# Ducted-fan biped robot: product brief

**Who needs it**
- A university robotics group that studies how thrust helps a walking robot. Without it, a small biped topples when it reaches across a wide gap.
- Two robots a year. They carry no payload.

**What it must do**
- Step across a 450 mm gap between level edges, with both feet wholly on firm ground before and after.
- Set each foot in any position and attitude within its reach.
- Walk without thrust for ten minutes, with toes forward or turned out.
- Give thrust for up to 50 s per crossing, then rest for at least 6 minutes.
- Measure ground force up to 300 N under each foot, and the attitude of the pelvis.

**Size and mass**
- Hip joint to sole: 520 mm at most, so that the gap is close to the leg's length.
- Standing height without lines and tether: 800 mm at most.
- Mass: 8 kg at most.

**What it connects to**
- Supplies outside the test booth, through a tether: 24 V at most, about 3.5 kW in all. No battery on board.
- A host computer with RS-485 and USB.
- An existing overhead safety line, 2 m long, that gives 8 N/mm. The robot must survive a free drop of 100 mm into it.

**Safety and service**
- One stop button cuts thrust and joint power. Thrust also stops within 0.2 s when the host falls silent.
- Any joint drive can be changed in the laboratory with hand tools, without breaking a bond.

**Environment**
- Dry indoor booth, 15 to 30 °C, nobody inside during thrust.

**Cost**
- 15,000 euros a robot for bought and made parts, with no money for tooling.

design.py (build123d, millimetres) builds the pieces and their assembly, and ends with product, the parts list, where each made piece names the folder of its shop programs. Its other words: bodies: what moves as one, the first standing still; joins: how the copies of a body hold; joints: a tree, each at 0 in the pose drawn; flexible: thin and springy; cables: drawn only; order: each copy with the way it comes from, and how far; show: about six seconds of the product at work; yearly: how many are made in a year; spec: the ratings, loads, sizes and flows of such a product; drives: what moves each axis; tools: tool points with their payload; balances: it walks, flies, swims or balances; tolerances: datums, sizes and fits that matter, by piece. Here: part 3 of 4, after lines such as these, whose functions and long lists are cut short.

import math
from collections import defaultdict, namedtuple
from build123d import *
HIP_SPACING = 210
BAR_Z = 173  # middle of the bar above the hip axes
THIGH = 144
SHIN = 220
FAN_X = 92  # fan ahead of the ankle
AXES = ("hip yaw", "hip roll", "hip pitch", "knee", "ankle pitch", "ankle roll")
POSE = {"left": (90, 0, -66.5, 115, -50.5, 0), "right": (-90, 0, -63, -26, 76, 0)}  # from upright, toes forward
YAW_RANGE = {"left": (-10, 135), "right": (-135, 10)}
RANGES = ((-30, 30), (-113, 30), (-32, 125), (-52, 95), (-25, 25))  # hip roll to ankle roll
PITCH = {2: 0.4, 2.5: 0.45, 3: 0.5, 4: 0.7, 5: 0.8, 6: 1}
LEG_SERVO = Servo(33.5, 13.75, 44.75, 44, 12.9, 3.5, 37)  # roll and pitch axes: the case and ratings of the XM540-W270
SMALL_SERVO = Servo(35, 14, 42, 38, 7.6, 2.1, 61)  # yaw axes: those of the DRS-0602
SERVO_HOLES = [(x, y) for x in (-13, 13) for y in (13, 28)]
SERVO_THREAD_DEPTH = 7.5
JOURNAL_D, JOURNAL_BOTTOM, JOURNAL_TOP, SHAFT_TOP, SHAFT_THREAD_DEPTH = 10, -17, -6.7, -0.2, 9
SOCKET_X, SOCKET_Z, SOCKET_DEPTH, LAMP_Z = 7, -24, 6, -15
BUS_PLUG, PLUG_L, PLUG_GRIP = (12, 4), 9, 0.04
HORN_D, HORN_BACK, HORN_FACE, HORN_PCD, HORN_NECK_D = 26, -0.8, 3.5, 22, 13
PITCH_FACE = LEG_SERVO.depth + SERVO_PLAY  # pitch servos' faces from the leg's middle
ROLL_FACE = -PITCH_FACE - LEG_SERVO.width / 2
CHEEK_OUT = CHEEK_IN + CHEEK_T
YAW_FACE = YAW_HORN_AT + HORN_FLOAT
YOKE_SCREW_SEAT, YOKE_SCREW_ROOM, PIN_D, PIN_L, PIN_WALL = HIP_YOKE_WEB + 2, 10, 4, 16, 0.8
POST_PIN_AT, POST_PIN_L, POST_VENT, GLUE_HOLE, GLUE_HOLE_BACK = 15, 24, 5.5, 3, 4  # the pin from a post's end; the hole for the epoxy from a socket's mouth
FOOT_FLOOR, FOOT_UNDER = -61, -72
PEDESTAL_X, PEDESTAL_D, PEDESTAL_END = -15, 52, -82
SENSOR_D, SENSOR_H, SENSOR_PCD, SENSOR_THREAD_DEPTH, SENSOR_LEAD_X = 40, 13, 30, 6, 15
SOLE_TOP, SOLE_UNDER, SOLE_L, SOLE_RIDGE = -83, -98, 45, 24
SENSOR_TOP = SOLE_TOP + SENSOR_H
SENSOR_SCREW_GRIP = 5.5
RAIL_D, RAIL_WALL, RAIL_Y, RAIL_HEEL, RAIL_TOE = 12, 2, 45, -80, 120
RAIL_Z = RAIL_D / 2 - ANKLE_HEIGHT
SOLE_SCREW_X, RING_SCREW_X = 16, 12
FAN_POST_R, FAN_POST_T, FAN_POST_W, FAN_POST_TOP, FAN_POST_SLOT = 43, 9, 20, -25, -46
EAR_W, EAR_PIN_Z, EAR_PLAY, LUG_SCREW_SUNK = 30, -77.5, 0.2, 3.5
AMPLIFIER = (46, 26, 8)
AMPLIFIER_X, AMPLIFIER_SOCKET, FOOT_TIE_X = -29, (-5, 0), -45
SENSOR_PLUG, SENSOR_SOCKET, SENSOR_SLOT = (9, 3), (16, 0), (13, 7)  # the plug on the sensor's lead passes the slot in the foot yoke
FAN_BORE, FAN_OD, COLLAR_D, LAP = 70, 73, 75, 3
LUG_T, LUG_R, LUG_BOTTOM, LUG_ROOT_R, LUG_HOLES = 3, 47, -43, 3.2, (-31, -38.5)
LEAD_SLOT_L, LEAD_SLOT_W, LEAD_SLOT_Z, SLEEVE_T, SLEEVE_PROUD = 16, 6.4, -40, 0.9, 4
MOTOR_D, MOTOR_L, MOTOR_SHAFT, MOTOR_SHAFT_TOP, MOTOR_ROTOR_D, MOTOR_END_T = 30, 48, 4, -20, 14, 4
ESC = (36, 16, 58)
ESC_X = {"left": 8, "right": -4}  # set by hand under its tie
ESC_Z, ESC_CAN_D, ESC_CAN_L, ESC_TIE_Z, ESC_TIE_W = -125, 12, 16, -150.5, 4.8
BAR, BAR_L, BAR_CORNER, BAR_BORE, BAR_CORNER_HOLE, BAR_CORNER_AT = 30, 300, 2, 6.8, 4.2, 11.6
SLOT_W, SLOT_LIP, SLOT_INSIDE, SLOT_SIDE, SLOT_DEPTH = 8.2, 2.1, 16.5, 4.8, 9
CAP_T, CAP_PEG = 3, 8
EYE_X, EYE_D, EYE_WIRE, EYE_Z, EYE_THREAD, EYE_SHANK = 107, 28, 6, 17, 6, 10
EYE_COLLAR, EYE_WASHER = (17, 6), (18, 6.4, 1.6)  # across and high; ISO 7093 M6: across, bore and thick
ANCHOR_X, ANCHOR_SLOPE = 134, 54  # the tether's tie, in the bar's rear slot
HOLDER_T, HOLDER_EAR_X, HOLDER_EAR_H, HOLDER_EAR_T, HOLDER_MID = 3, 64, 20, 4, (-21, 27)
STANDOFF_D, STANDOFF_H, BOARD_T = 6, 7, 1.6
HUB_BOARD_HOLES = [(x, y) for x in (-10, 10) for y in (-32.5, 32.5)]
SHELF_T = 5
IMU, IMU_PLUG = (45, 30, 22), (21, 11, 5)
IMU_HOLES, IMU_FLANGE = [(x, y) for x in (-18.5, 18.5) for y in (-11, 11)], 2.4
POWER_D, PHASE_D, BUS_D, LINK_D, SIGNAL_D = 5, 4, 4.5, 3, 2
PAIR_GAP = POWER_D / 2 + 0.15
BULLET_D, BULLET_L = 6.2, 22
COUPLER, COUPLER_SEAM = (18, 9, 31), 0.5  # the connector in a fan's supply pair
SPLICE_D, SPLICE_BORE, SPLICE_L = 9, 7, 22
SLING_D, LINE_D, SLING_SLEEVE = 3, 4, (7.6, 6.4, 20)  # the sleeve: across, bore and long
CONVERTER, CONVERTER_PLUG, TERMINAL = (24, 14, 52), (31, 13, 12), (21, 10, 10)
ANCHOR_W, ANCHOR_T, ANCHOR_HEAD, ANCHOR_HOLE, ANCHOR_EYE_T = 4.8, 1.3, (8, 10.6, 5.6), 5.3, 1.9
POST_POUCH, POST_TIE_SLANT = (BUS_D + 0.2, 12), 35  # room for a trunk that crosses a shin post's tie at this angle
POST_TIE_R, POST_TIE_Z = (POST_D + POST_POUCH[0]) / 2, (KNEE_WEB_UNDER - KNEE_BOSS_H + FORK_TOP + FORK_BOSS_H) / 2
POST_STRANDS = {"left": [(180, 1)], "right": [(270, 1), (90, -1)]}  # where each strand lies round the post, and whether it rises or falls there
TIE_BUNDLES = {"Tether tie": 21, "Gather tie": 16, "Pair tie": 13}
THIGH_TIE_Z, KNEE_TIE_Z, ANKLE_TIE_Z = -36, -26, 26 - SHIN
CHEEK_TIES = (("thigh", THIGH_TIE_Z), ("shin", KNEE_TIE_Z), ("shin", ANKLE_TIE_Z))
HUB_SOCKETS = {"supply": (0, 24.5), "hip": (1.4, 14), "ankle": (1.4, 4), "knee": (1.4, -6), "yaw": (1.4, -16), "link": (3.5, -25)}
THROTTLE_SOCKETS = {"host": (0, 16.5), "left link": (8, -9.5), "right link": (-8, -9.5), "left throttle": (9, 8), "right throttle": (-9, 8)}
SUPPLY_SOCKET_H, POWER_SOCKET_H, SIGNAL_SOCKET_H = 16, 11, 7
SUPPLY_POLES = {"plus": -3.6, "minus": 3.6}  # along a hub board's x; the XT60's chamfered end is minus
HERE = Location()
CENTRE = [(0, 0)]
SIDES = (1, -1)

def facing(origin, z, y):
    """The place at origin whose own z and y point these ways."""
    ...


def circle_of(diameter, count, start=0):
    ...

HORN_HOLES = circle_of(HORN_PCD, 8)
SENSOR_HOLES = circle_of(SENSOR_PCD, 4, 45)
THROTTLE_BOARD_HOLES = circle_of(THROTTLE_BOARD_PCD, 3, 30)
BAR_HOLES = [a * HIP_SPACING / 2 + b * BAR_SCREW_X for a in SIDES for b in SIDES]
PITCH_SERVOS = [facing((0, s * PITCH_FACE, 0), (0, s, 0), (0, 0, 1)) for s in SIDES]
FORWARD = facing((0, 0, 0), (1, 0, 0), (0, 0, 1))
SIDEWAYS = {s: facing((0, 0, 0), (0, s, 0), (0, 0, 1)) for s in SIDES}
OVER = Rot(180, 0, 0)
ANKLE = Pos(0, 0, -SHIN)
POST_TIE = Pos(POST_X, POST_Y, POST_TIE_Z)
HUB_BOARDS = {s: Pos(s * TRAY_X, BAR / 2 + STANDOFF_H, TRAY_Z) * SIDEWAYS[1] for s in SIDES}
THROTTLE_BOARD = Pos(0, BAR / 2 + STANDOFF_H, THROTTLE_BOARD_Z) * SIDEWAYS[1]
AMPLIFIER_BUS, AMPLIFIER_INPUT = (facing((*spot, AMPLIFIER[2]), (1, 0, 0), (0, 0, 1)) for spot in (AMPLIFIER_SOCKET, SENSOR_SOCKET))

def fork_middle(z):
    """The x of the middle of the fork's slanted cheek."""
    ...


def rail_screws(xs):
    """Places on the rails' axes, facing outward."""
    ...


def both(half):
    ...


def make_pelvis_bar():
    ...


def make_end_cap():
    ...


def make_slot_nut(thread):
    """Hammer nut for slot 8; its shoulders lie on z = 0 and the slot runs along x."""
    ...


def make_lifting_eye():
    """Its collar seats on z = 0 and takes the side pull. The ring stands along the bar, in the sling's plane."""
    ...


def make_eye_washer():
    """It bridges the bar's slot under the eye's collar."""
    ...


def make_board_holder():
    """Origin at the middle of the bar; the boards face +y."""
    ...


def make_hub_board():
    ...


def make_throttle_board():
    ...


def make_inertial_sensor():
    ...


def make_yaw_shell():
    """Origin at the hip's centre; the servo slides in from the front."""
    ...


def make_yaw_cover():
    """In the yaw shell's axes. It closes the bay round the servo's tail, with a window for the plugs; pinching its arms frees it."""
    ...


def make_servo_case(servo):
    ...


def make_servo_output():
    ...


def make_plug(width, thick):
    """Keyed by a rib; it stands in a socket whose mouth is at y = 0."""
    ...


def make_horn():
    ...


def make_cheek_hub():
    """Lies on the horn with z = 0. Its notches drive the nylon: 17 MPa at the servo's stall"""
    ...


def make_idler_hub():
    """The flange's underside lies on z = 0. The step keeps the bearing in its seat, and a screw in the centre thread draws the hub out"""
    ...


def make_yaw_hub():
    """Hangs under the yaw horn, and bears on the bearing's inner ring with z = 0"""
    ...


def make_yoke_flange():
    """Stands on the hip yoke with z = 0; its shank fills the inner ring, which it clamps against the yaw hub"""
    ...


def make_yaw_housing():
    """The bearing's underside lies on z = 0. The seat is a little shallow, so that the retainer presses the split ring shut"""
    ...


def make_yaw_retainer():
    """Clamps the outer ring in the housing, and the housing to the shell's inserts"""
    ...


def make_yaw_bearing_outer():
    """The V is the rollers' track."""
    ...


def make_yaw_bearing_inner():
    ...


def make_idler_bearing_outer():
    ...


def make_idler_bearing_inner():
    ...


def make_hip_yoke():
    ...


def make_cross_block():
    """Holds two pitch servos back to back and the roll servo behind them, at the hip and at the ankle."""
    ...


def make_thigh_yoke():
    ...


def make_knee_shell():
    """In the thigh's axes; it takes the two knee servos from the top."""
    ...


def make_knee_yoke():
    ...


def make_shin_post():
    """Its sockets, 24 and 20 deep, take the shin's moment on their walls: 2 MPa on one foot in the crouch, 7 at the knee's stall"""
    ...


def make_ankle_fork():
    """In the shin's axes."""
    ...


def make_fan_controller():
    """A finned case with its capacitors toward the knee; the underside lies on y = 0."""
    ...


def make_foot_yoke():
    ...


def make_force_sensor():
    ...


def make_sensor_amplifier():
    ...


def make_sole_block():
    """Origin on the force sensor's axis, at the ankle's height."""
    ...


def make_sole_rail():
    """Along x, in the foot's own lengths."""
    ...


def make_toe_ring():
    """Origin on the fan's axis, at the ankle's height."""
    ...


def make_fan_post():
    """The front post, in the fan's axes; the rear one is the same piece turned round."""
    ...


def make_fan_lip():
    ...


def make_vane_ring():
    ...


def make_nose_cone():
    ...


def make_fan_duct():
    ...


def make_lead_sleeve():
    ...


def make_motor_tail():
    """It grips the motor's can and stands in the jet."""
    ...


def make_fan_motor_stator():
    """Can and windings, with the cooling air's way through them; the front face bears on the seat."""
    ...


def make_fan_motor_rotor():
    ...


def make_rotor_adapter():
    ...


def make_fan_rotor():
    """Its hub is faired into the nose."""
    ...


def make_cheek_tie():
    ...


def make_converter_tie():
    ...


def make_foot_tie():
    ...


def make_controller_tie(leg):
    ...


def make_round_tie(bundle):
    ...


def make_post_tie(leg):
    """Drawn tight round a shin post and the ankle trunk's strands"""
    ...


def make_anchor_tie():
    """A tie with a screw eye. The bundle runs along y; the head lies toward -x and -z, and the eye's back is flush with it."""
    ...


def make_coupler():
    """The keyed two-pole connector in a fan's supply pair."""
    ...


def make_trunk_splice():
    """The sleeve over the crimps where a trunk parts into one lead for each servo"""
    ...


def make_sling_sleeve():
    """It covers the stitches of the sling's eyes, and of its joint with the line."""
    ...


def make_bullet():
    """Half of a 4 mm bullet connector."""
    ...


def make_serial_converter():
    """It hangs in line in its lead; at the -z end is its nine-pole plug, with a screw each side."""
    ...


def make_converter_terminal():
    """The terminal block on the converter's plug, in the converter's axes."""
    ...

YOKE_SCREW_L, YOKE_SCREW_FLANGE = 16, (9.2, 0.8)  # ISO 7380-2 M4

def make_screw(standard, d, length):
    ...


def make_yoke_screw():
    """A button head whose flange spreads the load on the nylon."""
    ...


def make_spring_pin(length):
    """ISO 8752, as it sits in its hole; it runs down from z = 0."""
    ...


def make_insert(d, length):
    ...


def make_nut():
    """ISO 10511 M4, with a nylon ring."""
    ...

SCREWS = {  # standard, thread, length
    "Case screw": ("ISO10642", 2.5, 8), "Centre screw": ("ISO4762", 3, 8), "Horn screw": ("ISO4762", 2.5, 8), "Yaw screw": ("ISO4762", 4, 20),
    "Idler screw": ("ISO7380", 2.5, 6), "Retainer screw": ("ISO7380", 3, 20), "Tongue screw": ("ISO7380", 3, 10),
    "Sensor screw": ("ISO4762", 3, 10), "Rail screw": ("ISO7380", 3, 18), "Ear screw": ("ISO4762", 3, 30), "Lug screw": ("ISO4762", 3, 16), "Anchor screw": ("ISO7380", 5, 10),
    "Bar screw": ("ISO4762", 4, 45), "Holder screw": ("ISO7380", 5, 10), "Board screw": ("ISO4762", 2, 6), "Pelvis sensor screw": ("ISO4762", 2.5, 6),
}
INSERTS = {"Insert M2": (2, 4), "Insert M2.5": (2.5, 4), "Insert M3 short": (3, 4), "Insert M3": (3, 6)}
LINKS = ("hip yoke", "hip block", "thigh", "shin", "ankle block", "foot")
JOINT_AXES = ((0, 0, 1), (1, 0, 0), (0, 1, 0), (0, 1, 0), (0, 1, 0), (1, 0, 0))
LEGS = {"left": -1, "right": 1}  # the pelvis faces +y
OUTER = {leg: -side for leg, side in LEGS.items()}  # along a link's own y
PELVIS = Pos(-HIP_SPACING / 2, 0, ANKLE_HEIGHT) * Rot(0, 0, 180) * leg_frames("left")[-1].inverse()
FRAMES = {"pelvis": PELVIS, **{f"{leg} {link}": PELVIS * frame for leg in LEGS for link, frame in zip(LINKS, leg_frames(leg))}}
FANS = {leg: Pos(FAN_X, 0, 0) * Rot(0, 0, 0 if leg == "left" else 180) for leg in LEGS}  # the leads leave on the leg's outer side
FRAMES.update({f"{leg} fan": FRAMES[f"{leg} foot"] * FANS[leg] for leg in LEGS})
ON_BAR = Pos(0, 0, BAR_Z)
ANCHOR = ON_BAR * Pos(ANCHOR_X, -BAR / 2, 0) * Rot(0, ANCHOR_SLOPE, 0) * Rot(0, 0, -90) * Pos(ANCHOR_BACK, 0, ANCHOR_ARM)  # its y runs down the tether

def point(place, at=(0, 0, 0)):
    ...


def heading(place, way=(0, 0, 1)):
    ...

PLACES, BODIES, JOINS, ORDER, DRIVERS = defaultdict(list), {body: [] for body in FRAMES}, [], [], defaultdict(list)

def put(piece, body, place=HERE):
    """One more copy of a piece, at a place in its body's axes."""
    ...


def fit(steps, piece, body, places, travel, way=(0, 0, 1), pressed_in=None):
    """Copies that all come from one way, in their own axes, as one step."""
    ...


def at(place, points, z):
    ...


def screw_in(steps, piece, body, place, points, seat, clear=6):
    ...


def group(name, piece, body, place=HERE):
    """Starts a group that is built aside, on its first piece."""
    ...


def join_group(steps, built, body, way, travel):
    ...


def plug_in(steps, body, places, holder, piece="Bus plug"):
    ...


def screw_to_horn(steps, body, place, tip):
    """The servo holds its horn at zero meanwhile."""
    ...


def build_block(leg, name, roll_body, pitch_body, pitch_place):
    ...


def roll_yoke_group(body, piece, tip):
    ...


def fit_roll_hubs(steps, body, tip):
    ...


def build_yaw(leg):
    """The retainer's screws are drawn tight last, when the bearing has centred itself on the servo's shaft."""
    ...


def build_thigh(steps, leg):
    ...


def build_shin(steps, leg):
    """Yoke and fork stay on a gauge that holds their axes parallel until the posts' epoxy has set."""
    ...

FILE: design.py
def build_foot(leg):
    """The sensor's plug is fed up through the yoke's slot ahead of the sensor, and goes into the amplifier from above."""
    body, pedestal = f"{leg} foot", Pos(PEDESTAL_X, 0, 0)
    built, yoke = roll_yoke_group(body, "Foot yoke", 1)
    steps = built["steps"]
    fit(steps, "Force sensor", body, pedestal * Pos(0, 0, SOLE_TOP), SENSOR_H + 4, (0, 0, -1))
    screw_in(steps, "Sensor screw", body, pedestal, SENSOR_HOLES, SENSOR_TOP + SENSOR_SCREW_GRIP)
    sole_group, sole = group(f"{leg} sole", "Sole block", body, pedestal)
    rail_inserts(sole_group["steps"], body, pedestal, both(SOLE_SCREW_X), sole)
    join_group(steps, sole_group, body, (0, 0, -1), 10)
    screw_in(steps, "Sensor screw", body, pedestal * OVER, SENSOR_HOLES, SENSOR_SCREW_GRIP - SOLE_TOP, 12)
    for s in SIDES:
        fit(steps, "Sole rail", body, Pos(0, s * RAIL_Y, RAIL_Z), 20, (0, s, 0))
    screw_rails(steps, body, pedestal, both(SOLE_SCREW_X))
    amplifier = fit(steps, "Sensor amplifier", body, Pos(AMPLIFIER_X, 0, FOOT_FLOOR), 90)[0]
    JOINS.append([amplifier, yoke, "glue"])  # double-sided tape
    for piece, place in (("Bus plug", AMPLIFIER_BUS), ("Sensor plug", AMPLIFIER_INPUT)):
        plug_in(steps, body, Pos(AMPLIFIER_X, 0, FOOT_FLOOR) * place, amplifier, piece)
    tie = put("Foot tie", body, Pos(FOOT_TIE_X, 0, FOOT_FLOOR) * FORWARD)
    steps.append({"put": [tie], "in_place": "tied"})
    JOINS.append([tie, yoke, "tie"])
    return built


def rail_inserts(steps, body, place, xs, holder):
    screws = [place * screw * Pos(0, 0, -RAIL_D / 2 - 0.5) for screw in rail_screws(xs)]
    for side in (screws[:2], screws[2:]):
        fit(steps, "Insert M3", body, side, 12, pressed_in=holder)


def screw_rails(steps, body, place, xs):
    screws = [place * screw * Pos(0, 0, RAIL_D / 2) for screw in rail_screws(xs)]
    for side in (screws[:2], screws[2:]):
        fit(steps, "Rail screw", body, side, 25)


FAN_FIXED = {"Fan motor stator": 100, "Fan duct": 36, "Vane ring": 22, "Fan lip": 9, "Nose cone": 6, "Motor tail": 9, "Lead sleeve": 1}  # grams, 232 in all
FAN_TURNING = {"Fan motor rotor": 32, "Rotor adapter": 3, "Fan rotor": 14}


def fit_fan(steps, leg):
    """The whole unit drops into the posts' slots."""
    body, spinning = f"{leg} foot", f"{leg} fan"
    fixed, turning = [put(piece, body, FANS[leg]) for piece in FAN_FIXED], [put(piece, spinning) for piece in FAN_TURNING]
    steps.append({"put": fixed + turning, "from": heading(FRAMES[body]), "travel": 75})
    DRIVERS[spinning].append([fixed[0], turning[0]])


def build_toe(leg):
    body, toe = f"{leg} foot", Pos(FAN_X, 0, 0)
    built, ring = group(f"{leg} toe", "Toe ring", body, toe)
    steps, ends = built["steps"], [toe, toe * Rot(0, 0, 180)]
    rail_inserts(steps, body, toe, both(RING_SCREW_X), ring)
    for k, end in enumerate(ends):
        pin = end * Pos(FAN_POST_R, 0, EAR_PIN_Z) * SIDEWAYS[1]
        fit(steps, "Insert M3 short", body, pin * OVER * Pos(0, 0, EAR_W / 2), 8, pressed_in=ring)
        post_group, post = group(f"{leg} fan post {k + 1}", "Fan post", body, end)
        fit(post_group["steps"], "Insert M3", body, at(end * SIDEWAYS[-1], [(FAN_POST_R, z) for z in LUG_HOLES], FAN_POST_W / 2), 8, pressed_in=post)
        join_group(steps, post_group, body, (0, 0, 1), 20)
        screw_in(steps, "Ear screw", body, pin, CENTRE, EAR_W / 2)
    fit_fan(steps, leg)
    for end in ends:
        screw_in(steps, "Lug screw", body, end * SIDEWAYS[1], [(-FAN_POST_R, z) for z in LUG_HOLES], FAN_POST_W / 2 - LUG_SCREW_SUNK)
    return built

def build_leg(leg):
    yoke, thigh, shin, foot = (f"{leg} {link}" for link in ("hip yoke", "thigh", "shin", "foot"))
    built = build_yaw(leg)
    steps = built["steps"]
    join_group(steps, build_block(leg, "hip", yoke, thigh, HERE), yoke, (0, 0, -1), 75)
    fit_roll_hubs(steps, yoke, -1)
    thigh_yoke = build_thigh(steps, leg)
    knee_yoke, fork = build_shin(steps, leg)
    block = build_block(leg, "ankle", foot, shin, ANKLE)
    join_group(block["steps"], build_foot(leg), foot, (0, 0, -1), 50)
    fit_roll_hubs(block["steps"], foot, 1)
    join_group(block["steps"], build_toe(leg), foot, (1, 0, 0), 90)
    screw_rails(block["steps"], foot, Pos(FAN_X, 0, 0), both(RING_SCREW_X))
    join_group(steps, block, shin, (0, 0, -1), 150)
    for place in PITCH_SERVOS:
        screw_to_horn(steps, shin, ANKLE * place, -1)
    outer = OUTER[leg]
    controller = put("Fan controller", shin, Pos(ESC_X[leg], outer * CHEEK_OUT, ESC_Z) * Rot(0, 0, 0 if outer > 0 else 180))
    steps.append({"put": [controller], "from": heading(FRAMES[shin], (0, outer, 0)), "travel": 20})
    JOINS.append([controller, fork, "glue"])  # double-sided tape, which only keeps it from sliding under its tie
    tie = put(f"Controller tie {leg}", shin, Pos(fork_middle(ESC_TIE_Z), outer * CHEEK_OUT, ESC_TIE_Z) * (HERE if outer > 0 else OVER))
    steps.append({"put": [tie], "in_place": "tied"})
    JOINS.extend([tie, held, "tie"] for held in (controller, fork))
    for (link, z), cheek in zip(CHEEK_TIES, (thigh_yoke, knee_yoke, fork)):
        tie = put("Cheek tie", f"{leg} {link}", Pos(0, outer * CHEEK_OUT, z) * (HERE if outer > 0 else OVER))
        steps.append({"put": [tie], "in_place": "tied"})
        JOINS.append([tie, cheek, "tie"])
    return built


def build_pelvis():
    body, under_lips = "pelvis", BAR / 2 - SLOT_LIP
    bar = put("Pelvis bar", body, ON_BAR)
    steps, front = [{"put": [bar]}], ON_BAR * SIDEWAYS[1]
    for s in SIDES:
        fit(steps, "Eye nut", body, ON_BAR * Pos(s * EYE_X, 0, under_lips), BAR_L / 2 - EYE_X + 8, (s, 0, 0))
        fit(steps, "Slot nut", body, front * Pos(s * HOLDER_EAR_X, 0, under_lips), BAR_L / 2 - HOLDER_EAR_X + 8, (s, 0, 0))
    rear = ON_BAR * Pos(ANCHOR_X, 0, 0) * SIDEWAYS[-1]
    fit(steps, "Slot nut", body, rear * Pos(0, 0, under_lips), BAR_L / 2 - ANCHOR_X + 8, (1, 0, 0))
    built, holder = group("board holder", "Board holder", body, ON_BAR)
    boards = [*(("Hub board", place, HUB_BOARD_HOLES) for place in HUB_BOARDS.values()), ("Throttle board", THROTTLE_BOARD, THROTTLE_BOARD_HOLES)]
    for piece, place, holes in boards:
        fit(built["steps"], "Insert M2", body, at(ON_BAR * place, holes, 0), 10, pressed_in=holder)
        fit(built["steps"], piece, body, ON_BAR * place, 10)
        screw_in(built["steps"], "Board screw", body, ON_BAR * place, holes, BOARD_T)
    shelf = ON_BAR * Pos(0, 0, BAR / 2 + SHELF_T)
    fit(built["steps"], "Insert M2.5", body, at(shelf, IMU_HOLES, 0), 10, pressed_in=holder)
    fit(built["steps"], "Inertial sensor", body, shelf, 30)
    screw_in(built["steps"], "Pelvis sensor screw", body, shelf, IMU_HOLES, IMU_FLANGE, IMU[2])
    join_group(steps, built, body, (0, 1, 0), 40)
    screw_in(steps, "Holder screw", body, front, [(s * HOLDER_EAR_X, 0) for s in SIDES], BAR / 2 + HOLDER_EAR_T)
    for leg, s in LEGS.items():
        join_group(steps, build_leg(leg), body, (0, 0, -1), 10)
        screw_in(steps, "Bar screw", body, ON_BAR, [(x, 0) for x in BAR_HOLES if x * s > 0], BAR / 2 - SLOT_DEPTH, SLOT_DEPTH)
    eyes = [(s * EYE_X, 0) for s in SIDES]
    fit(steps, "Eye washer", body, at(ON_BAR, eyes, BAR / 2), 5)
    fit(steps, "Lifting eye", body, at(ON_BAR, eyes, BAR / 2 + EYE_WASHER[2]), EYE_SHANK + 5)
    fit(steps, "Anchor tie", body, ANCHOR, 10, (1, 0, 0))
    screw_in(steps, "Anchor screw", body, rear, CENTRE, BAR / 2 + ANCHOR_EYE_T)
    for s in SIDES:
        fit(steps, "End cap", body, ON_BAR * facing((s * BAR_L / 2, 0, 0), (s, 0, 0), (0, 0, 1)), CAP_PEG + 4, pressed_in=bar)
    ORDER.extend(steps)


build_pelvis()


# ---------------------------------------------------------------- cables
CABLES = []
BLACK, RED_WIRE, WHITE = "black rubber", "#c8281e rubber", "white rubber"


def on(body, *points, way=None):
    """Stops of a cable in a body's axes; the direction at a stop follows from its neighbours unless it is given."""
    return [(body, Vector(point(FRAMES[body], p)), way and Vector(heading(FRAMES[body], way)).normalized()) for p in points]


def flowing(stops):
    """Gives each stop the direction of the circle through it and its neighbours."""
    chords = [b[1] - a[1] for a, b in zip(stops, stops[1:])]
    ways = [chords[0], *(a / a.dot(a) + b / b.dot(b) for a, b in zip(chords, chords[1:])), chords[-1]]
    return [(body, at, way or own.normalized()) for (body, at, way), own in zip(stops, ways)]


def beside(stops, across, toward_y=0):
    """A run parallel to another one: across it in the plane of the legs, and along y."""
    runs = []
    for body, at, way in flowing(stops):
        side = way.cross(Vector(0, 1, 0)).normalized()
        runs.append((body, at + side * across + side.cross(way) * toward_y, way))
    return runs


def cable(d, finish, stops):
    CABLES.append({"d": d, "finish": finish, "through": [[body, [round(v, 2) for v in at], [round(v, 4) for v in way]] for body, at, way in flowing(stops)]})


def on_cable(stop, shift=0):
    """The body and the place, with z along the cable, at a stop."""
    body, at, way = stop
    return body, FRAMES[body].inverse() * Location(Plane(at + way * shift, x_dir=way.cross(Vector(0, 1, 0)), z_dir=way))


def tie_round(piece, body, place):
    name = put(piece, body, place)
    ORDER.append({"put": [name], "in_place": "tied"})
    return name


def socket(board, spot, height, way=1):
    """Where a lead leaves (1) or enters (-1) a socket on a board."""
    return on("pelvis", point(ON_BAR * board, (*spot, BOARD_T + height)), way=(0, way, 0))


def arch(body, start, end, rise):
    """A short lead between two plugs that point up."""
    top = ((start[0] + end[0]) / 2, (start[1] + end[1]) / 2, start[2] + rise)
    return on(body, start, way=(0, 0, 1)) + on(body, top) + on(body, end, way=(0, 0, -1))


def spliced(body, start, toward, plugs):
    """A splice on a trunk, and a lead from it through some points to each plug. Gives the trunk's last stops."""
    start, way = Vector(start), (Vector(toward) - Vector(start)).normalized()
    trunk = on(body, tuple(start), tuple(start + way * SPLICE_L / 2), way=tuple(way))
    axes = Plane(start + way * SPLICE_L, z_dir=way)
    for *between, plug in plugs:
        aside = axes.to_local_coords(Vector(plug))
        mouth = axes.from_local_coords(Vector(aside.X, aside.Y).normalized() * (SPLICE_BORE - LINK_D - 0.2) / 2)
        cable(LINK_D, BLACK, on(body, tuple(mouth - way * SPLICE_L / 2), tuple(mouth), way=tuple(way)) + on(body, *between) + on(body, plug, way=(0, 0, -1)))
    fit(ORDER, "Trunk splice", body, Location(Plane(start, z_dir=way)), 30, (0, 0, -1))
    return trunk


PLUG_TOP = LEG_SERVO.tail + PLUG_L - SOCKET_DEPTH
PLUG_Y, ROLL_PLUG_X = PITCH_FACE + SOCKET_Z, ROLL_FACE - SOCKET_Z
ON_CHEEK = CHEEK_OUT + POWER_D / 2 + 0.4
TETHER = flowing(on("pelvis", (311, -12, 285), (305, -12, 246), (287, -14, 201), (250, -17, 159), (212, -22, 143), (180, -28, 154)) + on("pelvis", point(ANCHOR), way=heading(ANCHOR, (0, -1, 0)))
                 + on("pelvis", (119, -25, 232), (84, -19, 259), (46, -16, 273)))
STRANDS = dict(zip(("white", "right red", "right black", "right plus", "right minus", "left plus", "left minus", "left black", "left red"), circle_of(15.6, 9, -90)))  # round the host's lead
GATHER = flowing(on("pelvis", (9, 32, 8), (9, 32, -12)))
GATHERED = dict(zip(("right hip", "right ankle", "left knee", "left hip", "left ankle", "right knee"), circle_of(9.6, 6)))
OVER_THE_BAR = {
    "left": [(-10, -19, 278), (-55, -20, 260), (-88, -25, 237), (-106, -30, 212), (-118, -38, 180), (-121, -45, 143)],
    "right": [(12, -24, 270), (-1, -27, 247), (20, -25, 229), (61, -24, 234), (94, -30, 217), (107, -39, 185), (106, -45, 143)],
}
# The tether and the fans' pairs stay behind the sling. Every lead to the boards crosses the bar between the sling's legs and under them, so the sling lifts clear of all.
UNDER_THE_SLING = {
    "left plus": [(8, -6, 269), (-13, 12, 247), (-25, 48, 242), (-35, 63, 217)],
    "left minus": [(7, -9, 274), (-17, 10, 253), (-33, 50, 246), (-41, 62, 221)],
    "right plus": [(18, -11, 261), (6, 7, 238), (13, 44, 237), (37, 61, 218)],
    "right minus": [(15, -9, 266), (4, 9, 245), (7, 46, 238), (26, 61, 215)],
    "host": [(9, -15, 274), (-9, -6, 248), (-7, 27, 237), (-2, 48, 209)],
    "throttle": [(15, 46, 204), (25, 24, 224), (38, -6, 222), (58, -27, 221), (80, -33, 224)],  # on either side
}
DOWN_THE_LEG = {  # past the hip, over the thigh, round the knee, with slack for the straight leg
    "left": ([(2, 50, 105), (-9, 57, 70)], [(15, 63, 35)], [(-1, 63, -68), (17, 67, -102)], [(-20, 67, 9), (-2, 63, -5)]),
    "right": ([(-5, -51, 105)], [(7, -63, 0)], [(4, -63, -62), (-9, -68, -98)], [(8, -67, 17), (5, -62, -4)]),
}
COUPLERS = {"left": ("thigh", (3, 62, 9), (-0.08, 0, -1)), "right": ("hip yoke", (-7, -63, 62), (0, -0.08, -1))}  # link, first mouth and direction
PAST_THE_TIE = {"left": [10], "right": []}  # heights above the ankle to which the phases still run straight
BULLETS = {"left": ((24, 68, -43), (1, 0.05, -0.03)), "right": ((10, -80, -15), (1, -0.08, -0.3))}  # first mouth and direction, on the foot
TO_THE_FAN = {"left": (86, 62), "right": (84, -70)}  # the bow that gives the phases their slack for the ankle


def strand(name):
    return beside(TETHER, *STRANDS[name])


def wire_fan(leg):
    """Supply pair, with its connector, and throttle lead to the controller, and three phases on to the motor."""
    s, o = LEGS[leg], OUTER[leg]
    yoke, thigh, shin, foot = (f"{leg} {link}" for link in ("hip yoke", "thigh", "shin", "foot"))
    past_hip, at_hip, over_thigh, at_knee = DOWN_THE_LEG[leg]
    ties = [on(f"{leg} {link}", (0, o * ON_CHEEK, z), way=(0, 0, -1)) for link, z in CHEEK_TIES]
    esc = Vector(ESC_X[leg], o * (CHEEK_OUT + ESC[1] / 2), ESC_Z)
    link, mouth, way = COUPLERS[leg]
    coupler = on(f"{leg} {link}", *[tuple(Vector(mouth) + Vector(way).normalized() * COUPLER[2] * share) for share in (0, 0.5, 1)], way=way)
    hip = on(yoke, *past_hip) + (on(thigh, *at_hip) + coupler if link == "thigh" else coupler + on(thigh, *at_hip))
    run = flowing(TETHER[-1:] + on("pelvis", *OVER_THE_BAR[leg]) + hip + ties[0] + on(thigh, *over_thigh) + on(shin, *at_knee) + ties[1]
                  + on(shin, tuple(esc + (0, 0, ESC[2] / 2 + ESC_CAN_L)), way=(0, 0, -1)))[1:]
    for colour, finish, across in (("red", RED_WIRE, -s * PAIR_GAP), ("black", BLACK, s * PAIR_GAP)):
        core_run, contact = beside(run, across), run.index(coupler[1])
        cable(POWER_D, finish, strand(f"{leg} {colour}") + core_run[:contact + 1])
        cable(POWER_D, finish, core_run[contact:])
    fit(ORDER, "Supply connector", *on_cable(coupler[0]), 30, (0, 1, 0))
    tied = len(OVER_THE_BAR[leg]) - 3
    for stop in (run[tied], run[-5]):  # they only bind the leads, so the whole arch is slack for the hip, and the bow for the knee
        tie_round("Pair tie", *on_cable(stop))
    start = socket(THROTTLE_BOARD, THROTTLE_SOCKETS[f"{leg} throttle"], SIGNAL_SOCKET_H) + on("pelvis", *[(s * x, y, z) for x, y, z in UNDER_THE_SLING["throttle"]])
    cable(SIGNAL_D, WHITE, start + [low if stop not in coupler else high for stop, low, high in zip(run, beside(run, 0, -3.2), beside(run, 0, -5.8))][tied:])

    mouth, way = (Vector(v) for v in BULLETS[leg])
    way = way.normalized()
    for k in (-1, 0, 1):
        first = mouth + (0, 0, k * (BULLET_D + 0.6))
        sleeves = on(foot, tuple(first), tuple(first + way * 2 * BULLET_L), way=tuple(way))
        slot = LEAD_SLOT_Z + k * (PHASE_D + 0.6)
        cable(PHASE_D, BLACK, on(shin, tuple(esc + (9 * k, 0, -ESC[2] / 2)), way=(0, 0, -1)) + on(shin, (k * (PHASE_D + 0.2), o * ON_CHEEK, ANKLE_TIE_Z), way=(0, 0, -1))
              + on(shin, *[(k * (PHASE_D + 0.2), o * (ON_CHEEK + 2), z - SHIN) for z in PAST_THE_TIE[leg]], way=(0, o * 0.2, -1)) + sleeves + on(foot, (*TO_THE_FAN[leg], slot + 1))
              + on(foot, (FAN_X, o * (FAN_OD / 2 + SLEEVE_PROUD), slot), (FAN_X, o * MOTOR_D / 2, slot), way=(0, -o, 0)))
        fit(ORDER, "Bullet socket", *on_cable(sleeves[0]), 30, (0, 1, 0))
        fit(ORDER, f"Bullet plug {leg}", *on_cable(sleeves[0], BULLET_L), 30, (0, 1, 0))


TO_THE_KNEE = {"left": [(-12, 44, -36), (-58, 72, -52), (-112, 76, -62)], "right": [(24, 28, -110), (56, 36, -150), (98, 58, -150), (124, 74, -104)]}
# Each ankle trunk is tied to a shin post and enters the fork from behind, so its slack stays off the floor and away from the fan's inlet.
TO_THE_ANKLE = {  # from the pelvis; along the shin, before and after each pass under the tie; to the block's splice
    "left": ([(21, 18, -75), (35, -16, -129)],
             [[(-85, 38, -269), (-54, 52, -251), (-33, 57, -205), (-23, 50, -140)], [(-16, -8, -98), (-46, -14, -132)]],
             [(-16, -22, 82), (-50, -36, 57), (-63, -46, 21), (-45, -38, 7)]),
    "right": ([(24, 28, -38), (72, 22, -66), (161, 15, -93)],
              [[(-40, 10, -10), (-32, 6, -90), (-14, 5, -114)], [(44, -4, -95), (69, 20, -92), (41, 39, -95)], [(-24, 39, -126)]],
              [(-84, 56, -28), (-59, 60, -63), (-31, 43, -27)]),
}
SENSOR_COIL = [(-3, 6, -51), (-15, 15, -48), (-27, 12, -47), (-26, 0, -41), (-19, -2, -41)]
BLOCK_SPLICE, KNEE_SPLICE = (-30, 31, 24), ((-33, 45, -53), (-30, 29, -68))  # on a leg's inner side


def wire_block(body, o):
    """A lead to each of a block's three servos, from a splice in the inner corner."""
    x, y, z = BLOCK_SPLICE
    plugs = [((ROLL_PLUG_X, -o * SOCKET_X, PLUG_TOP), 11), ((-SOCKET_X, -o * PLUG_Y, PLUG_TOP), 11), ((-SOCKET_X, o * PLUG_Y, PLUG_TOP), 17)]
    return spliced(body, (x, -o * y, z), (x, -o * y, z + 1), [(((x + plug[0]) / 2, (plug[1] - o * y) / 2, PLUG_TOP + rise), plug) for plug, rise in plugs])


def tied_to_post(leg, runs):
    """An ankle trunk's stops on the shin. The right one takes a turn round the post, and the tie holds both its strands, so the loop can't grow."""
    shin, slant = f"{leg} shin", math.radians(POST_TIE_SLANT)
    post = next(name for name in BODIES[shin] if name.startswith("Shin post"))
    JOINS.append([tie_round(f"Post tie {leg}", shin, POST_TIE), post, "tie"])
    stops = on(shin, *runs[0])
    for (turn, rise), run in zip(POST_STRANDS[leg], runs[1:]):
        pouch = POST_TIE * Rot(0, 0, turn) * Pos(POST_TIE_R, 0, 0)
        stops += on(shin, point(pouch), way=heading(pouch, (0, math.cos(slant), rise * math.sin(slant)))) + on(shin, *run)
    return stops


def wire_servos(leg):
    s, o = LEGS[leg], OUTER[leg]
    hip, thigh, _, ankle, foot = (f"{leg} {link}" for link in LINKS[1:])
    hub = {name: socket(HUB_BOARDS[s], spot, SIGNAL_SOCKET_H if name == "link" else POWER_SOCKET_H) for name, spot in HUB_SOCKETS.items()}
    gathered = {name: beside(GATHER, *GATHERED[f"{leg} {name}"]) for name in ("hip", "knee", "ankle")}

    for pole, x in SUPPLY_POLES.items():
        feed = socket(HUB_BOARDS[s], (x, HUB_SOCKETS["supply"][1]), SUPPLY_SOCKET_H, -1)
        cable(POWER_D, BLACK, strand(f"{leg} {pole}") + on("pelvis", *UNDER_THE_SLING[f"{leg} {pole}"]) + feed)
    cable(LINK_D, BLACK, hub["link"] + on("pelvis", (s * 24 - 1, 46, 157)) + socket(THROTTLE_BOARD, THROTTLE_SOCKETS[f"{leg} link"], SIGNAL_SOCKET_H, -1))
    yaw_plug = (s * (HIP_SPACING / 2 - SOCKET_X), SMALL_SERVO.tail + PLUG_L - SOCKET_DEPTH, YAW_FACE - SOCKET_Z)
    cable(LINK_D, BLACK, hub["yaw"] + on("pelvis", (s * 44, 50, 142), (s * 58, 54, 108), (s * 80, 62, 106), (s * 95, 60, 126)) + on("pelvis", yaw_plug, way=(0, -1, 0)))
    cable(BUS_D, BLACK, hub["hip"] + on("pelvis", (s * 52, 54, 200), (s * 78, 44, 232), (s * 110, 42, 220), (s * 120, 60, 180), (s * 106, 72, 142), (s * 78, 68, 96), (s * 36 + 5, 44, 52))
          + gathered["hip"] + on("pelvis", (s * 20 + 9, 36, -38), (s * 56 + 4, 34, -34)) + on(hip, (BLOCK_SPLICE[0] - 1, -o * (BLOCK_SPLICE[1] + 1), 0)) + wire_block(hip, o))
    knee_z = PLUG_TOP - THIGH
    to_knee = spliced(thigh, *[(x, -o * y, z) for x, y, z in KNEE_SPLICE],
                      [((-19, -o * (PLUG_Y + 1), knee_z + 14), (-SOCKET_X, -o * PLUG_Y, knee_z)), ((-22, -o * 8, knee_z + 16), (-11, o * 13, knee_z + 11), (-SOCKET_X, o * PLUG_Y, knee_z))])
    cable(BUS_D, BLACK, hub["knee"] + on("pelvis", (s * 36, 56, 150), (s * 22 + 8, 40, 80)) + gathered["knee"] + on("pelvis", *TO_THE_KNEE[leg]) + to_knee)
    hanging, along_shin, to_splice = TO_THE_ANKLE[leg]
    cable(BUS_D, BLACK, hub["ankle"] + on("pelvis", (s * 33, 64, 154), (s * 15 + 8, 46, 80)) + gathered["ankle"] + on("pelvis", *hanging)
          + tied_to_post(leg, along_shin) + on(ankle, *to_splice) + wire_block(ankle, o))

    for body, z in ((hip, PLUG_TOP), (thigh, knee_z), (ankle, PLUG_TOP)):  # the two servos of a pitch axis keep in step over this loop
        cable(LINK_D, BLACK, arch(body, (SOCKET_X, PLUG_Y, z), (SOCKET_X, -PLUG_Y, z), 16))
    lid, plug_x = FOOT_FLOOR + AMPLIFIER[2], AMPLIFIER_X + AMPLIFIER_SOCKET[0]
    cable(LINK_D, BLACK, arch(ankle, (ROLL_PLUG_X, o * SOCKET_X, PLUG_TOP), (ROLL_PLUG_X, o * 30, PLUG_TOP), 11) + on(ankle, (-40, o * 33, -8))
          + on(foot, (-22, o * 26, -40), (5, o * 10, -42), (0, -o * 18, -44), (-32, -o * 25, -43), (-54, -o * 15, -39), (-47, -o * 1, -35))
          + on(foot, (plug_x, 0, lid + PLUG_L - SOCKET_DEPTH), way=(0, 0, -1)))
    sensor_x = PEDESTAL_X + SENSOR_LEAD_X  # the sensor's own lead lies in a coil, and ends in its plug
    cable(SIGNAL_D, RED_WIRE, on(foot, (sensor_x, 0, SENSOR_TOP), (sensor_x, 0, FOOT_FLOOR), way=(0, 0, 1)) + on(foot, *[(x, o * y, z) for x, y, z in SENSOR_COIL])
          + on(foot, (AMPLIFIER_X + SENSOR_SOCKET[0], 0, lid + PLUG_L - SOCKET_DEPTH), way=(0, 0, -1)))


def wire_host():
    """The host's bus, and the inertial sensor's lead through its converter."""
    cable(PHASE_D, BLACK, TETHER + on("pelvis", *UNDER_THE_SLING["host"]) + socket(THROTTLE_BOARD, THROTTLE_SOCKETS["host"], SIGNAL_SOCKET_H, -1))
    _, at, _ = beside(TETHER, 0, -CONVERTER[1] / 2 - 9.5)[2]
    way = (TETHER[2][1] - TETHER[3][1]).normalized()
    middle = at - way * 10
    body, place = on_cable(("pelvis", middle, way))
    converter = put("Serial converter", body, place)
    ORDER.append({"put": [converter, put("Converter terminal", body, place)], "from": heading(PELVIS, (0, -1, 0)), "travel": 30})
    JOINS.append([tie_round("Converter tie", body, place * Rot(0, 0, 180) * Pos(0, CONVERTER[1] / 2, -10)), converter, "tie"])
    terminal, plug = ([(body, middle + way * along, way)] for along in (-CONVERTER[2] / 2 - CONVERTER_PLUG[2] - TERMINAL[2], CONVERTER[2] / 2))
    upward = [(body, at, -way) for body, at, way in reversed(strand("white"))]
    sensor = on("pelvis", (0, -IMU[1] / 2 - IMU_PLUG[2], BAR_Z + BAR / 2 + SHELF_T + IMU[2] / 2), way=(0, -1, 0))
    cable(PHASE_D, WHITE, sensor + on("pelvis", (-14, -42, 212), (-38, -42, 238), (-36, -34, 274), (0, -29, 285)) + upward[:-4] + terminal)
    cable(LINK_D, WHITE, plug + upward[-2:])


# Sling and safety line are braided polyamide cord, 3 mm (1.8 kN) and 4 mm (3.2 kN). The line is 2 m long to its cleat, and gives 8 N/mm
# The sling's legs are 175 long from the rings' centres, and stand 38 degrees off plumb when taut. With 60 of slack in them and 40 in the line, the robot falls 100, with 7 J.
# The line then peaks at 410 N, where the pair of eyes is rated 490; each leg pulls its eye with 260 N in the ring's plane.
CORD = "#bdb9ad nylon"
SLING_TOP, LINE = ((34, 6, 288), (1, 0, -0.1)), [(76, 7, 279), (98, 8, 274), (122, 10, 285), (170, 12, 318)]  # the joint's mouth and direction
EYE_LOOP, EYE_THROAT = [(6.2, 16), (5.6, 8.5)], 30  # across the ring's wire, and from the ring's centre
SLING = {  # how far each eye lies over from plumb, and the slack leg
    -1: (62, [(-43, 3, 246), (-6, 4, 274)]),
    1: (68, [(38, 5, 231), (25, 15, 247), (9, 16, 269), (14, 11, 285)]),
}


def sleeved(mouth, way):
    """A sleeve on the sling; gives the place of its mouth, with z along it and y across the bar."""
    body, place = on_cable(on("pelvis", mouth, way=way)[0])
    ORDER.append({"put": [put("Sling sleeve", body, place)], "from": heading(PELVIS, (0, 1, 0)), "travel": 30})
    return place


def through(sleeve, y, *shares, way=1):
    return on("pelvis", *[point(sleeve, (0, y, share * SLING_SLEEVE[2])) for share in shares], way=heading(sleeve, (0, 0, way)))


def rig_sling():
    top, apart = sleeved(*SLING_TOP), SLING_D / 2 + 0.05
    for s, (lean, slack) in SLING.items():
        eye = ON_BAR * Pos(s * EYE_X, 0, BAR / 2 + EYE_WASHER[2] + EYE_Z) * Rot(0, -s * lean, 0)
        throat = sleeved(point(eye, (0, 0, EYE_THROAT)), heading(eye))
        bight = [*((0, -y, z) for y, z in EYE_LOOP), (0, 0, EYE_D / 2 - EYE_WIRE - SLING_D), *((0, y, z) for y, z in reversed(EYE_LOOP))]
        loop = through(throat, -apart, 1, 0, way=-1) + on("pelvis", *[point(eye, p) for p in bight]) + through(throat, apart, 0, 1)  # through the ring, and sewn to itself
        cable(SLING_D, CORD, loop + on("pelvis", *slack) + through(top, -s * apart, 0, 0.5))
    cable(LINE_D, CORD, through(top, 0, 0.5, 1) + on("pelvis", *LINE))


for name in LEGS:
    wire_fan(name)
    wire_servos(name)
wire_host()
rig_sling()
for stop, shift in ((TETHER[1], 0), (TETHER[4], 0), (TETHER[6], 9), (TETHER[6], 16), (TETHER[8], 0), (TETHER[9], -4)):
    tie_round("Tether tie", *on_cable(stop, shift))
tie_round("Gather tie", *on_cable(GATHER[0], 10))


def copies(piece, shape):
    return [place * shape for place in PLACES[piece]]


if __name__ == "__main__":
    assembly = Compound(children=[
        *copies("Pelvis bar", make_pelvis_bar()),  # Pelvis bar
        *copies("Slot nut", make_slot_nut(5)),  # Slot nut
        *copies("Eye nut", make_slot_nut(EYE_THREAD)),  # Eye nut
        *copies("Board holder", make_board_holder()),  # Board holder
        *copies("Insert M2", make_insert(*INSERTS["Insert M2"])),  # Insert M2
        *copies("Hub board", make_hub_board()),  # Hub board
        *copies("Board screw", make_screw(*SCREWS["Board screw"])),  # Board screw
        *copies("Throttle board", make_throttle_board()),  # Throttle board
        *copies("Insert M2.5", make_insert(*INSERTS["Insert M2.5"])),  # Insert M2.5
        *copies("Inertial sensor", make_inertial_sensor()),  # Inertial sensor
        *copies("Pelvis sensor screw", make_screw(*SCREWS["Pelvis sensor screw"])),  # Pelvis sensor screw
        *copies("Holder screw", make_screw(*SCREWS["Holder screw"])),  # Holder screw
        *copies("Yaw shell", make_yaw_shell()),  # Yaw shell
        *copies("Yaw cover", make_yaw_cover()),  # Yaw cover
        *copies("Yaw servo case", make_servo_case(SMALL_SERVO)),  # Yaw servo case
        *copies("Yaw servo output", make_servo_output()),  # Yaw servo output
        *copies("Servo case", make_servo_case(LEG_SERVO)),  # Servo case
        *copies("Servo output", make_servo_output()),  # Servo output
        *copies("Case screw", make_screw(*SCREWS["Case screw"])),  # Case screw
        *copies("Horn", make_horn()),  # Horn
        *copies("Centre screw", make_screw(*SCREWS["Centre screw"])),  # Centre screw
        *copies("Bus plug", make_plug(*BUS_PLUG)),  # Bus plug
        *copies("Yaw hub", make_yaw_hub()),  # Yaw hub
        *copies("Yaw housing", make_yaw_housing()),  # Yaw housing
        *copies("Yaw bearing outer", make_yaw_bearing_outer()),  # Yaw bearing outer
        *copies("Yaw bearing inner", make_yaw_bearing_inner()),  # Yaw bearing inner
        *copies("Yaw retainer", make_yaw_retainer()),  # Yaw retainer
        *copies("Retainer screw", make_screw(*SCREWS["Retainer screw"])),  # Retainer screw
        *copies("Yoke flange", make_yoke_flange()),  # Yoke flange
        *copies("Yoke pin", make_spring_pin(PIN_L)),  # Yoke pin
        *copies("Hip yoke", make_hip_yoke()),  # Hip yoke
        *copies("Cheek hub", make_cheek_hub()),  # Cheek hub
        *copies("Yoke screw", make_yoke_screw()),  # Yoke screw
        *copies("Yaw screw", make_screw(*SCREWS["Yaw screw"])),  # Yaw screw
        *copies("Bar nut", make_nut()),  # Bar nut
        *copies("Cross block", make_cross_block()),  # Cross block
        *copies("Idler bearing outer", make_idler_bearing_outer()),  # Idler bearing outer
        *copies("Idler bearing inner", make_idler_bearing_inner()),  # Idler bearing inner
        *copies("Horn screw", make_screw(*SCREWS["Horn screw"])),  # Horn screw
        *copies("Idler hub", make_idler_hub()),  # Idler hub
        *copies("Idler screw", make_screw(*SCREWS["Idler screw"])),  # Idler screw
        *copies("Thigh yoke", make_thigh_yoke()),  # Thigh yoke
        *copies("Insert M3", make_insert(*INSERTS["Insert M3"])),  # Insert M3
        *copies("Knee shell", make_knee_shell()),  # Knee shell
        *copies("Tongue screw", make_screw(*SCREWS["Tongue screw"])),  # Tongue screw
        *copies("Knee yoke", make_knee_yoke()),  # Knee yoke
        *copies("Ankle fork", make_ankle_fork()),  # Ankle fork
        *copies("Insert M3 short", make_insert(*INSERTS["Insert M3 short"])),  # Insert M3 short
        *copies("Shin post", make_shin_post()),  # Shin post
        *copies("Post pin", make_spring_pin(POST_PIN_L)),  # Post pin
        *copies("Foot yoke", make_foot_yoke()),  # Foot yoke
        *copies("Force sensor", make_force_sensor()),  # Force sensor
        *copies("Sensor screw", make_screw(*SCREWS["Sensor screw"])),  # Sensor screw
        *copies("Sole block", make_sole_block()),  # Sole block
        *copies("Sole rail", make_sole_rail()),  # Sole rail
        *copies("Rail screw", make_screw(*SCREWS["Rail screw"])),  # Rail screw
        *copies("Sensor amplifier", make_sensor_amplifier()),  # Sensor amplifier
        *copies("Sensor plug", make_plug(*SENSOR_PLUG)),  # Sensor plug
        *copies("Foot tie", make_foot_tie()),  # Foot tie
        *copies("Toe ring", make_toe_ring()),  # Toe ring
        *copies("Fan post", make_fan_post()),  # Fan post
        *copies("Ear screw", make_screw(*SCREWS["Ear screw"])),  # Ear screw
        *copies("Fan motor stator", make_fan_motor_stator()),  # Fan motor stator
        *copies("Fan motor rotor", make_fan_motor_rotor()),  # Fan motor rotor
        *copies("Rotor adapter", make_rotor_adapter()),  # Rotor adapter
        *copies("Fan duct", make_fan_duct()),  # Fan duct
        *copies("Lead sleeve", make_lead_sleeve()),  # Lead sleeve
        *copies("Fan rotor", make_fan_rotor()),  # Fan rotor
        *copies("Motor tail", make_motor_tail()),  # Motor tail
        *copies("Vane ring", make_vane_ring()),  # Vane ring
        *copies("Fan lip", make_fan_lip()),  # Fan lip
        *copies("Nose cone", make_nose_cone()),  # Nose cone
        *copies("Lug screw", make_screw(*SCREWS["Lug screw"])),  # Lug screw
        *copies("Fan controller", make_fan_controller()),  # Fan controller
        *copies("Controller tie left", make_controller_tie("left")),  # Controller tie left
        *copies("Cheek tie", make_cheek_tie()),  # Cheek tie
        *copies("Bar screw", make_screw(*SCREWS["Bar screw"])),  # Bar screw
        *copies("Controller tie right", make_controller_tie("right")),  # Controller tie right
        *copies("Eye washer", make_eye_washer()),  # Eye washer
        *copies("Lifting eye", make_lifting_eye()),  # Lifting eye
        *copies("Anchor tie", make_anchor_tie()),  # Anchor tie
        *copies("Anchor screw", make_screw(*SCREWS["Anchor screw"])),  # Anchor screw
        *copies("End cap", make_end_cap()),  # End cap
        *copies("Supply connector", make_coupler()),  # Supply connector
        *copies("Trunk splice", make_trunk_splice()),  # Trunk splice
        *copies("Pair tie", make_round_tie(TIE_BUNDLES["Pair tie"])),  # Pair tie
        *copies("Post tie left", make_post_tie("left")),  # Post tie left
        *copies("Post tie right", make_post_tie("right")),  # Post tie right

        *copies("Bullet socket", make_bullet()),  # Bullet socket
        *copies("Bullet plug left", make_bullet()),  # Bullet plug left
        *copies("Bullet plug right", make_bullet()),  # Bullet plug right
        *copies("Serial converter", make_serial_converter()),  # Serial converter
        *copies("Converter terminal", make_converter_terminal()),  # Converter terminal
        *copies("Converter tie", make_converter_tie()),  # Converter tie
        *copies("Sling sleeve", make_sling_sleeve()),  # Sling sleeve
        *copies("Tether tie", make_round_tie(TIE_BUNDLES["Tether tie"])),  # Tether tie
        *copies("Gather tie", make_round_tie(TIE_BUNDLES["Gather tie"])),  # Gather tie
    ])


def made(name, material, finish):
    return {name: {"folder": name.lower().replace(" ", "_"), "material": material, "finish": finish}}


def tapped(d, points, z0, z1):
    return [{"male": False, "d": d, "pitch": PITCH[d], "from": [x, y, z0], "to": [x, y, z1]} for x, y in points]


SERVOS = {  # as sold, and the case's grams
    "Servo": ("bus servo 33.5 x 58.5 x 44, 14.8 V 5.5 A, 12.9 N m, 37 rpm, 272:1 metal gears, magnetic encoder, RS-485", 151),
    "Yaw servo": ("bus servo 35 x 56 x 38, 14.8 V 4 A, 7.6 N m, 61 rpm, 202:1 metal gears, magnetic encoder, RS-485", 131),
}
FAN = "ducted fan unit 70 mm, 12 blades, with air-cooled brushless motor, 24 V 65 A for 60 s, 21 N at 45000 rpm, balanced as a whole"
YAW_BEARING = {"bought": "crossed roller bearing 25 x 41 x 8, split outer ring, 3.83 kN", "material": "bearing steel", "finish": "ground steel"}
SERIAL_CONVERTER = "USB to RS-485 converter 5 V 0.3 W with terminal block"
PRINTED = ("Board holder", "Yaw shell", "Yaw cover", "Hip yoke", "Cross block", "Thigh yoke", "Knee shell", "Knee yoke", "Ankle fork", "Foot yoke", "Sole block", "Toe ring", "Fan post")
BLACK_SCREWS = ("Centre screw", "Horn screw", "Tongue screw", "Rail screw", "Ear screw", "Lug screw")
ALUMINIUM = "aluminium 6061-T6"
RED, ORANGE, GOLD = (f"{colour} anodised aluminium" for colour in ("#9c1c1e", "#b45f24", "#d8a23a"))
FAN_LOOKS = {"Fan motor stator": ("steel", "black anodised"), "Fan motor rotor": ("steel", "steel"), "Rotor adapter": ("aluminium", "aluminium"), "Fan rotor": ("PA6-GF30", "#4a1416 plastic"),
             "Lead sleeve": ("silicone", "black rubber"), "Vane ring": ("aluminium", ORANGE), "Nose cone": ("aluminium", GOLD), **{name: ("aluminium", RED) for name in ("Fan lip", "Fan duct", "Motor tail")}}


def hinge(leg, k):
    """A leg's axis; its range is counted from the pose."""
    frame, ends = FRAMES[f"{leg} {LINKS[k]}"], (YAW_RANGE[leg], *RANGES)[k]
    return {"name": f"{leg} {AXES[k]}", "type": "hinge", "on": f"{leg} {LINKS[k - 1]}" if k else "pelvis", "moves": f"{leg} {LINKS[k]}",
            "at": point(frame), "axis": heading(frame, JOINT_AXES[k]), "range": [end - POSE[leg][k] for end in ends]}


def drive(joint, pairs):
    """Each pitch axis has two servos that share its load: the ratings are the pair's, and "by" names the first of them"""
    servo = SMALL_SERVO if joint.endswith("yaw") else LEG_SERVO
    return {"joint": joint, "by": pairs[0], "rated": servo.rated * len(pairs), "peak": servo.stall * len(pairs), "speed": 6 * servo.rpm, "brake": False}


def stance(left, right, seconds, turns):
    angles = {f"{leg} {axis}": to - now for leg, pose in zip(LEGS, (left, right)) for axis, to, now in zip(AXES, pose, POSE[leg])}
    return {"move": {**angles, **{f"{leg} fan": 360 * turns for leg in LEGS}}, "seconds": seconds}


product = {
    "name": "Ducted-fan biped robot",
    "yearly": 2,
    "pieces": {
        **{name: entry for piece in PRINTED for name, entry in made(piece, "PA12", "#ece6d2 plastic").items()},
        **made("Pelvis bar", "aluminium 6063-T6", "black anodised"),
        **made("Sole rail", "aluminium 6063-T6", "aluminium"),
        **{name: entry for piece in ("Cheek hub", "Idler hub", "Yaw hub", "Yoke flange", "Yaw housing", "Shin post") for name, entry in made(piece, ALUMINIUM, "aluminium").items()},
        **made("Yaw retainer", "aluminium 5052-H32", "aluminium"),
        **made("Hub board", "FR4", "green"),
        **made("Throttle board", "FR4", "green"),
        **{f"{kind} case": {"bought": sold, "material": "aluminium", "finish": "black anodised", "grams": grams, "threads": tapped(2.5, SERVO_HOLES, 0, -SERVO_THREAD_DEPTH)}
           for kind, (sold, grams) in SERVOS.items()},
        **{f"{kind} output": {"bought": sold, "material": "steel", "finish": "steel", "grams": 7, "threads": tapped(3, CENTRE, SHAFT_TOP, SHAFT_TOP - SHAFT_THREAD_DEPTH)}
           for kind, (sold, _) in SERVOS.items()},
        "Horn": {"bought": "horn 26 mm as sold with the bus servo, tight on its 25 teeth, 8 x M2.5", "material": "aluminium 7075-T6", "finish": "aluminium", "grams": 7,
                 "threads": tapped(2.5, HORN_HOLES, HORN_FACE, HORN_BACK)},
        "Bus plug": {"bought": "keyed and latching crimp plug, 4 poles, 3.0 pitch, 8.5 A", "material": "PA6", "finish": "white plastic", "grams": 0.5},
        "Sensor plug": {"bought": "keyed and latching crimp plug, 8 poles, 1.0 pitch, 1 A", "material": "PA6", "finish": "white plastic", "grams": 0.3},
        "Yaw bearing outer": {**YAW_BEARING, "grams": 29},
        "Yaw bearing inner": {**YAW_BEARING, "grams": 21},
        **{name: {"bought": f"slotted spring pin ISO 8752 {PIN_D} x {length}, heavy duty, 11.24 kN", "material": "spring steel", "finish": "oiled spring steel", "grams": grams}
           for name, length, grams in (("Yoke pin", PIN_L, 0.933), ("Post pin", POST_PIN_L, 1.4))},
        "Yoke screw": {"bought": "flanged button head screw M4 x 16, ISO 7380-2, class 10.9", "material": "steel", "finish": "blackened steel", "grams": 2.2,
                       "threads": [{"male": True, "d": 4, "pitch": PITCH[4], "from": [0, 0, 0], "to": [0, 0, -YOKE_SCREW_L]}]},
        "Idler bearing outer": {"bought": "BEARING 6800"},
        "Idler bearing inner": {"bought": "BEARING 6800"},
        **{name: {"bought": FAN, "material": FAN_LOOKS[name][0], "finish": FAN_LOOKS[name][1], "grams": grams} for name, grams in {**FAN_FIXED, **FAN_TURNING}.items()},
        "Fan controller": {"bought": "brushless speed controller 24 V 80 A, throttle pulse input, stops on loss of signal", "material": "aluminium", "finish": "black plastic", "grams": 82},
        "Force sensor": {"bought": "flat force and moment sensor 40 x 13, 500 N, 25 N m", "material": "aluminium", "finish": "aluminium", "grams": 38,
                         "threads": tapped(3, SENSOR_HOLES, 0, SENSOR_THREAD_DEPTH) + tapped(3, SENSOR_HOLES, SENSOR_H, SENSOR_H - SENSOR_THREAD_DEPTH)},
        "Sensor amplifier": {"bought": "strain gauge amplifier module 15 V 0.5 W, RS-485, in shrink sleeve", "material": "PVC", "finish": "#4a423c plastic", "grams": 12},
        "Inertial sensor": {"bought": "inertial sensor module 5 V 0.3 W, 250 Hz, RS-485", "material": "aluminium", "finish": "#d9a62e anodised aluminium", "grams": 40},
        "End cap": {"bought": "end cap for profile 30 x 30", "material": "PA6", "finish": "#cfd0cc plastic", "grams": 3},
        **{name: {"bought": f"hammer nut for profile 30, slot 8, M{d}, steel", "material": "mild steel", "finish": "zinc steel", "grams": grams, "threads": tapped(d, CENTRE, 1.6, -4.2)}
           for name, d, grams in (("Slot nut", 5, 3.6), ("Eye nut", EYE_THREAD, 3.2))},
        "Eye washer": {"bought": "large or penny washer ISO7093 M6, 18 x 1.6, zinc steel", "material": "mild steel", "finish": "zinc steel", "grams": 2.8},
        "Lifting eye": {"bought": "collar eye bolt M6 x 10, ring 28, 75 kg, 50 kg on a pair at 45 degrees, stainless A2", "material": "stainless steel 304", "finish": "stainless steel", "grams": 23,
                        "threads": [{"male": True, "d": EYE_THREAD, "pitch": PITCH[EYE_THREAD], "from": [0, 0, 0], "to": [0, 0, -EYE_SHANK]}]},
        "Sling sleeve": {"bought": "clear shrink sleeve over a sewn joint in cord, 20 long", "material": "PVC", "finish": "#d8d6cc plastic", "grams": 0.4},
        "Serial converter": {"bought": SERIAL_CONVERTER, "material": "ABS", "finish": "#1f3fa8 plastic", "grams": 15},
        "Converter terminal": {"bought": SERIAL_CONVERTER, "material": "PA6", "finish": "#2f8a55 plastic", "grams": 3},
        "Supply connector": {"bought": "keyed two-pole plug and socket, 90 A, 5 mm contacts", "material": "PA6", "finish": "black plastic", "grams": 10},
        "Trunk splice": {"bought": "crimped splice for four cores, 25 A, in adhesive-lined shrink sleeve", "material": "PVC", "finish": "black plastic", "grams": 2},
        "Anchor tie": {"bought": "cable tie 4.8 x 200, screw eye M5, nylon, 220 N", "material": "pa66", "finish": "natural white nylon", "grams": 1.53},
        **{name: {"bought": "bullet connector 4 mm, 80 A, gold-plated, in shrink sleeve", "material": "brass", "finish": finish, "grams": 1.5}
           for name, finish in (("Bullet socket", "#e8c23a plastic"), ("Bullet plug left", "#e8c23a plastic"), ("Bullet plug right", "#d9525e plastic"))},
        **{name: {"bought": "cable tie 2.5 x 160, nylon, 80 N", "material": "pa66", "finish": "natural white nylon", "grams": 0.45, "flexible": True}
           for name in ("Cheek tie", "Foot tie", "Converter tie", "Post tie left", "Post tie right", *TIE_BUNDLES)},
        **{f"Controller tie {leg}": {"bought": "cable tie 4.8 x 200, nylon, 220 N", "material": "pa66", "finish": "black plastic", "grams": 1, "flexible": True} for leg in LEGS},
        "Bar nut": {"bought": "ISO10511 M4"},
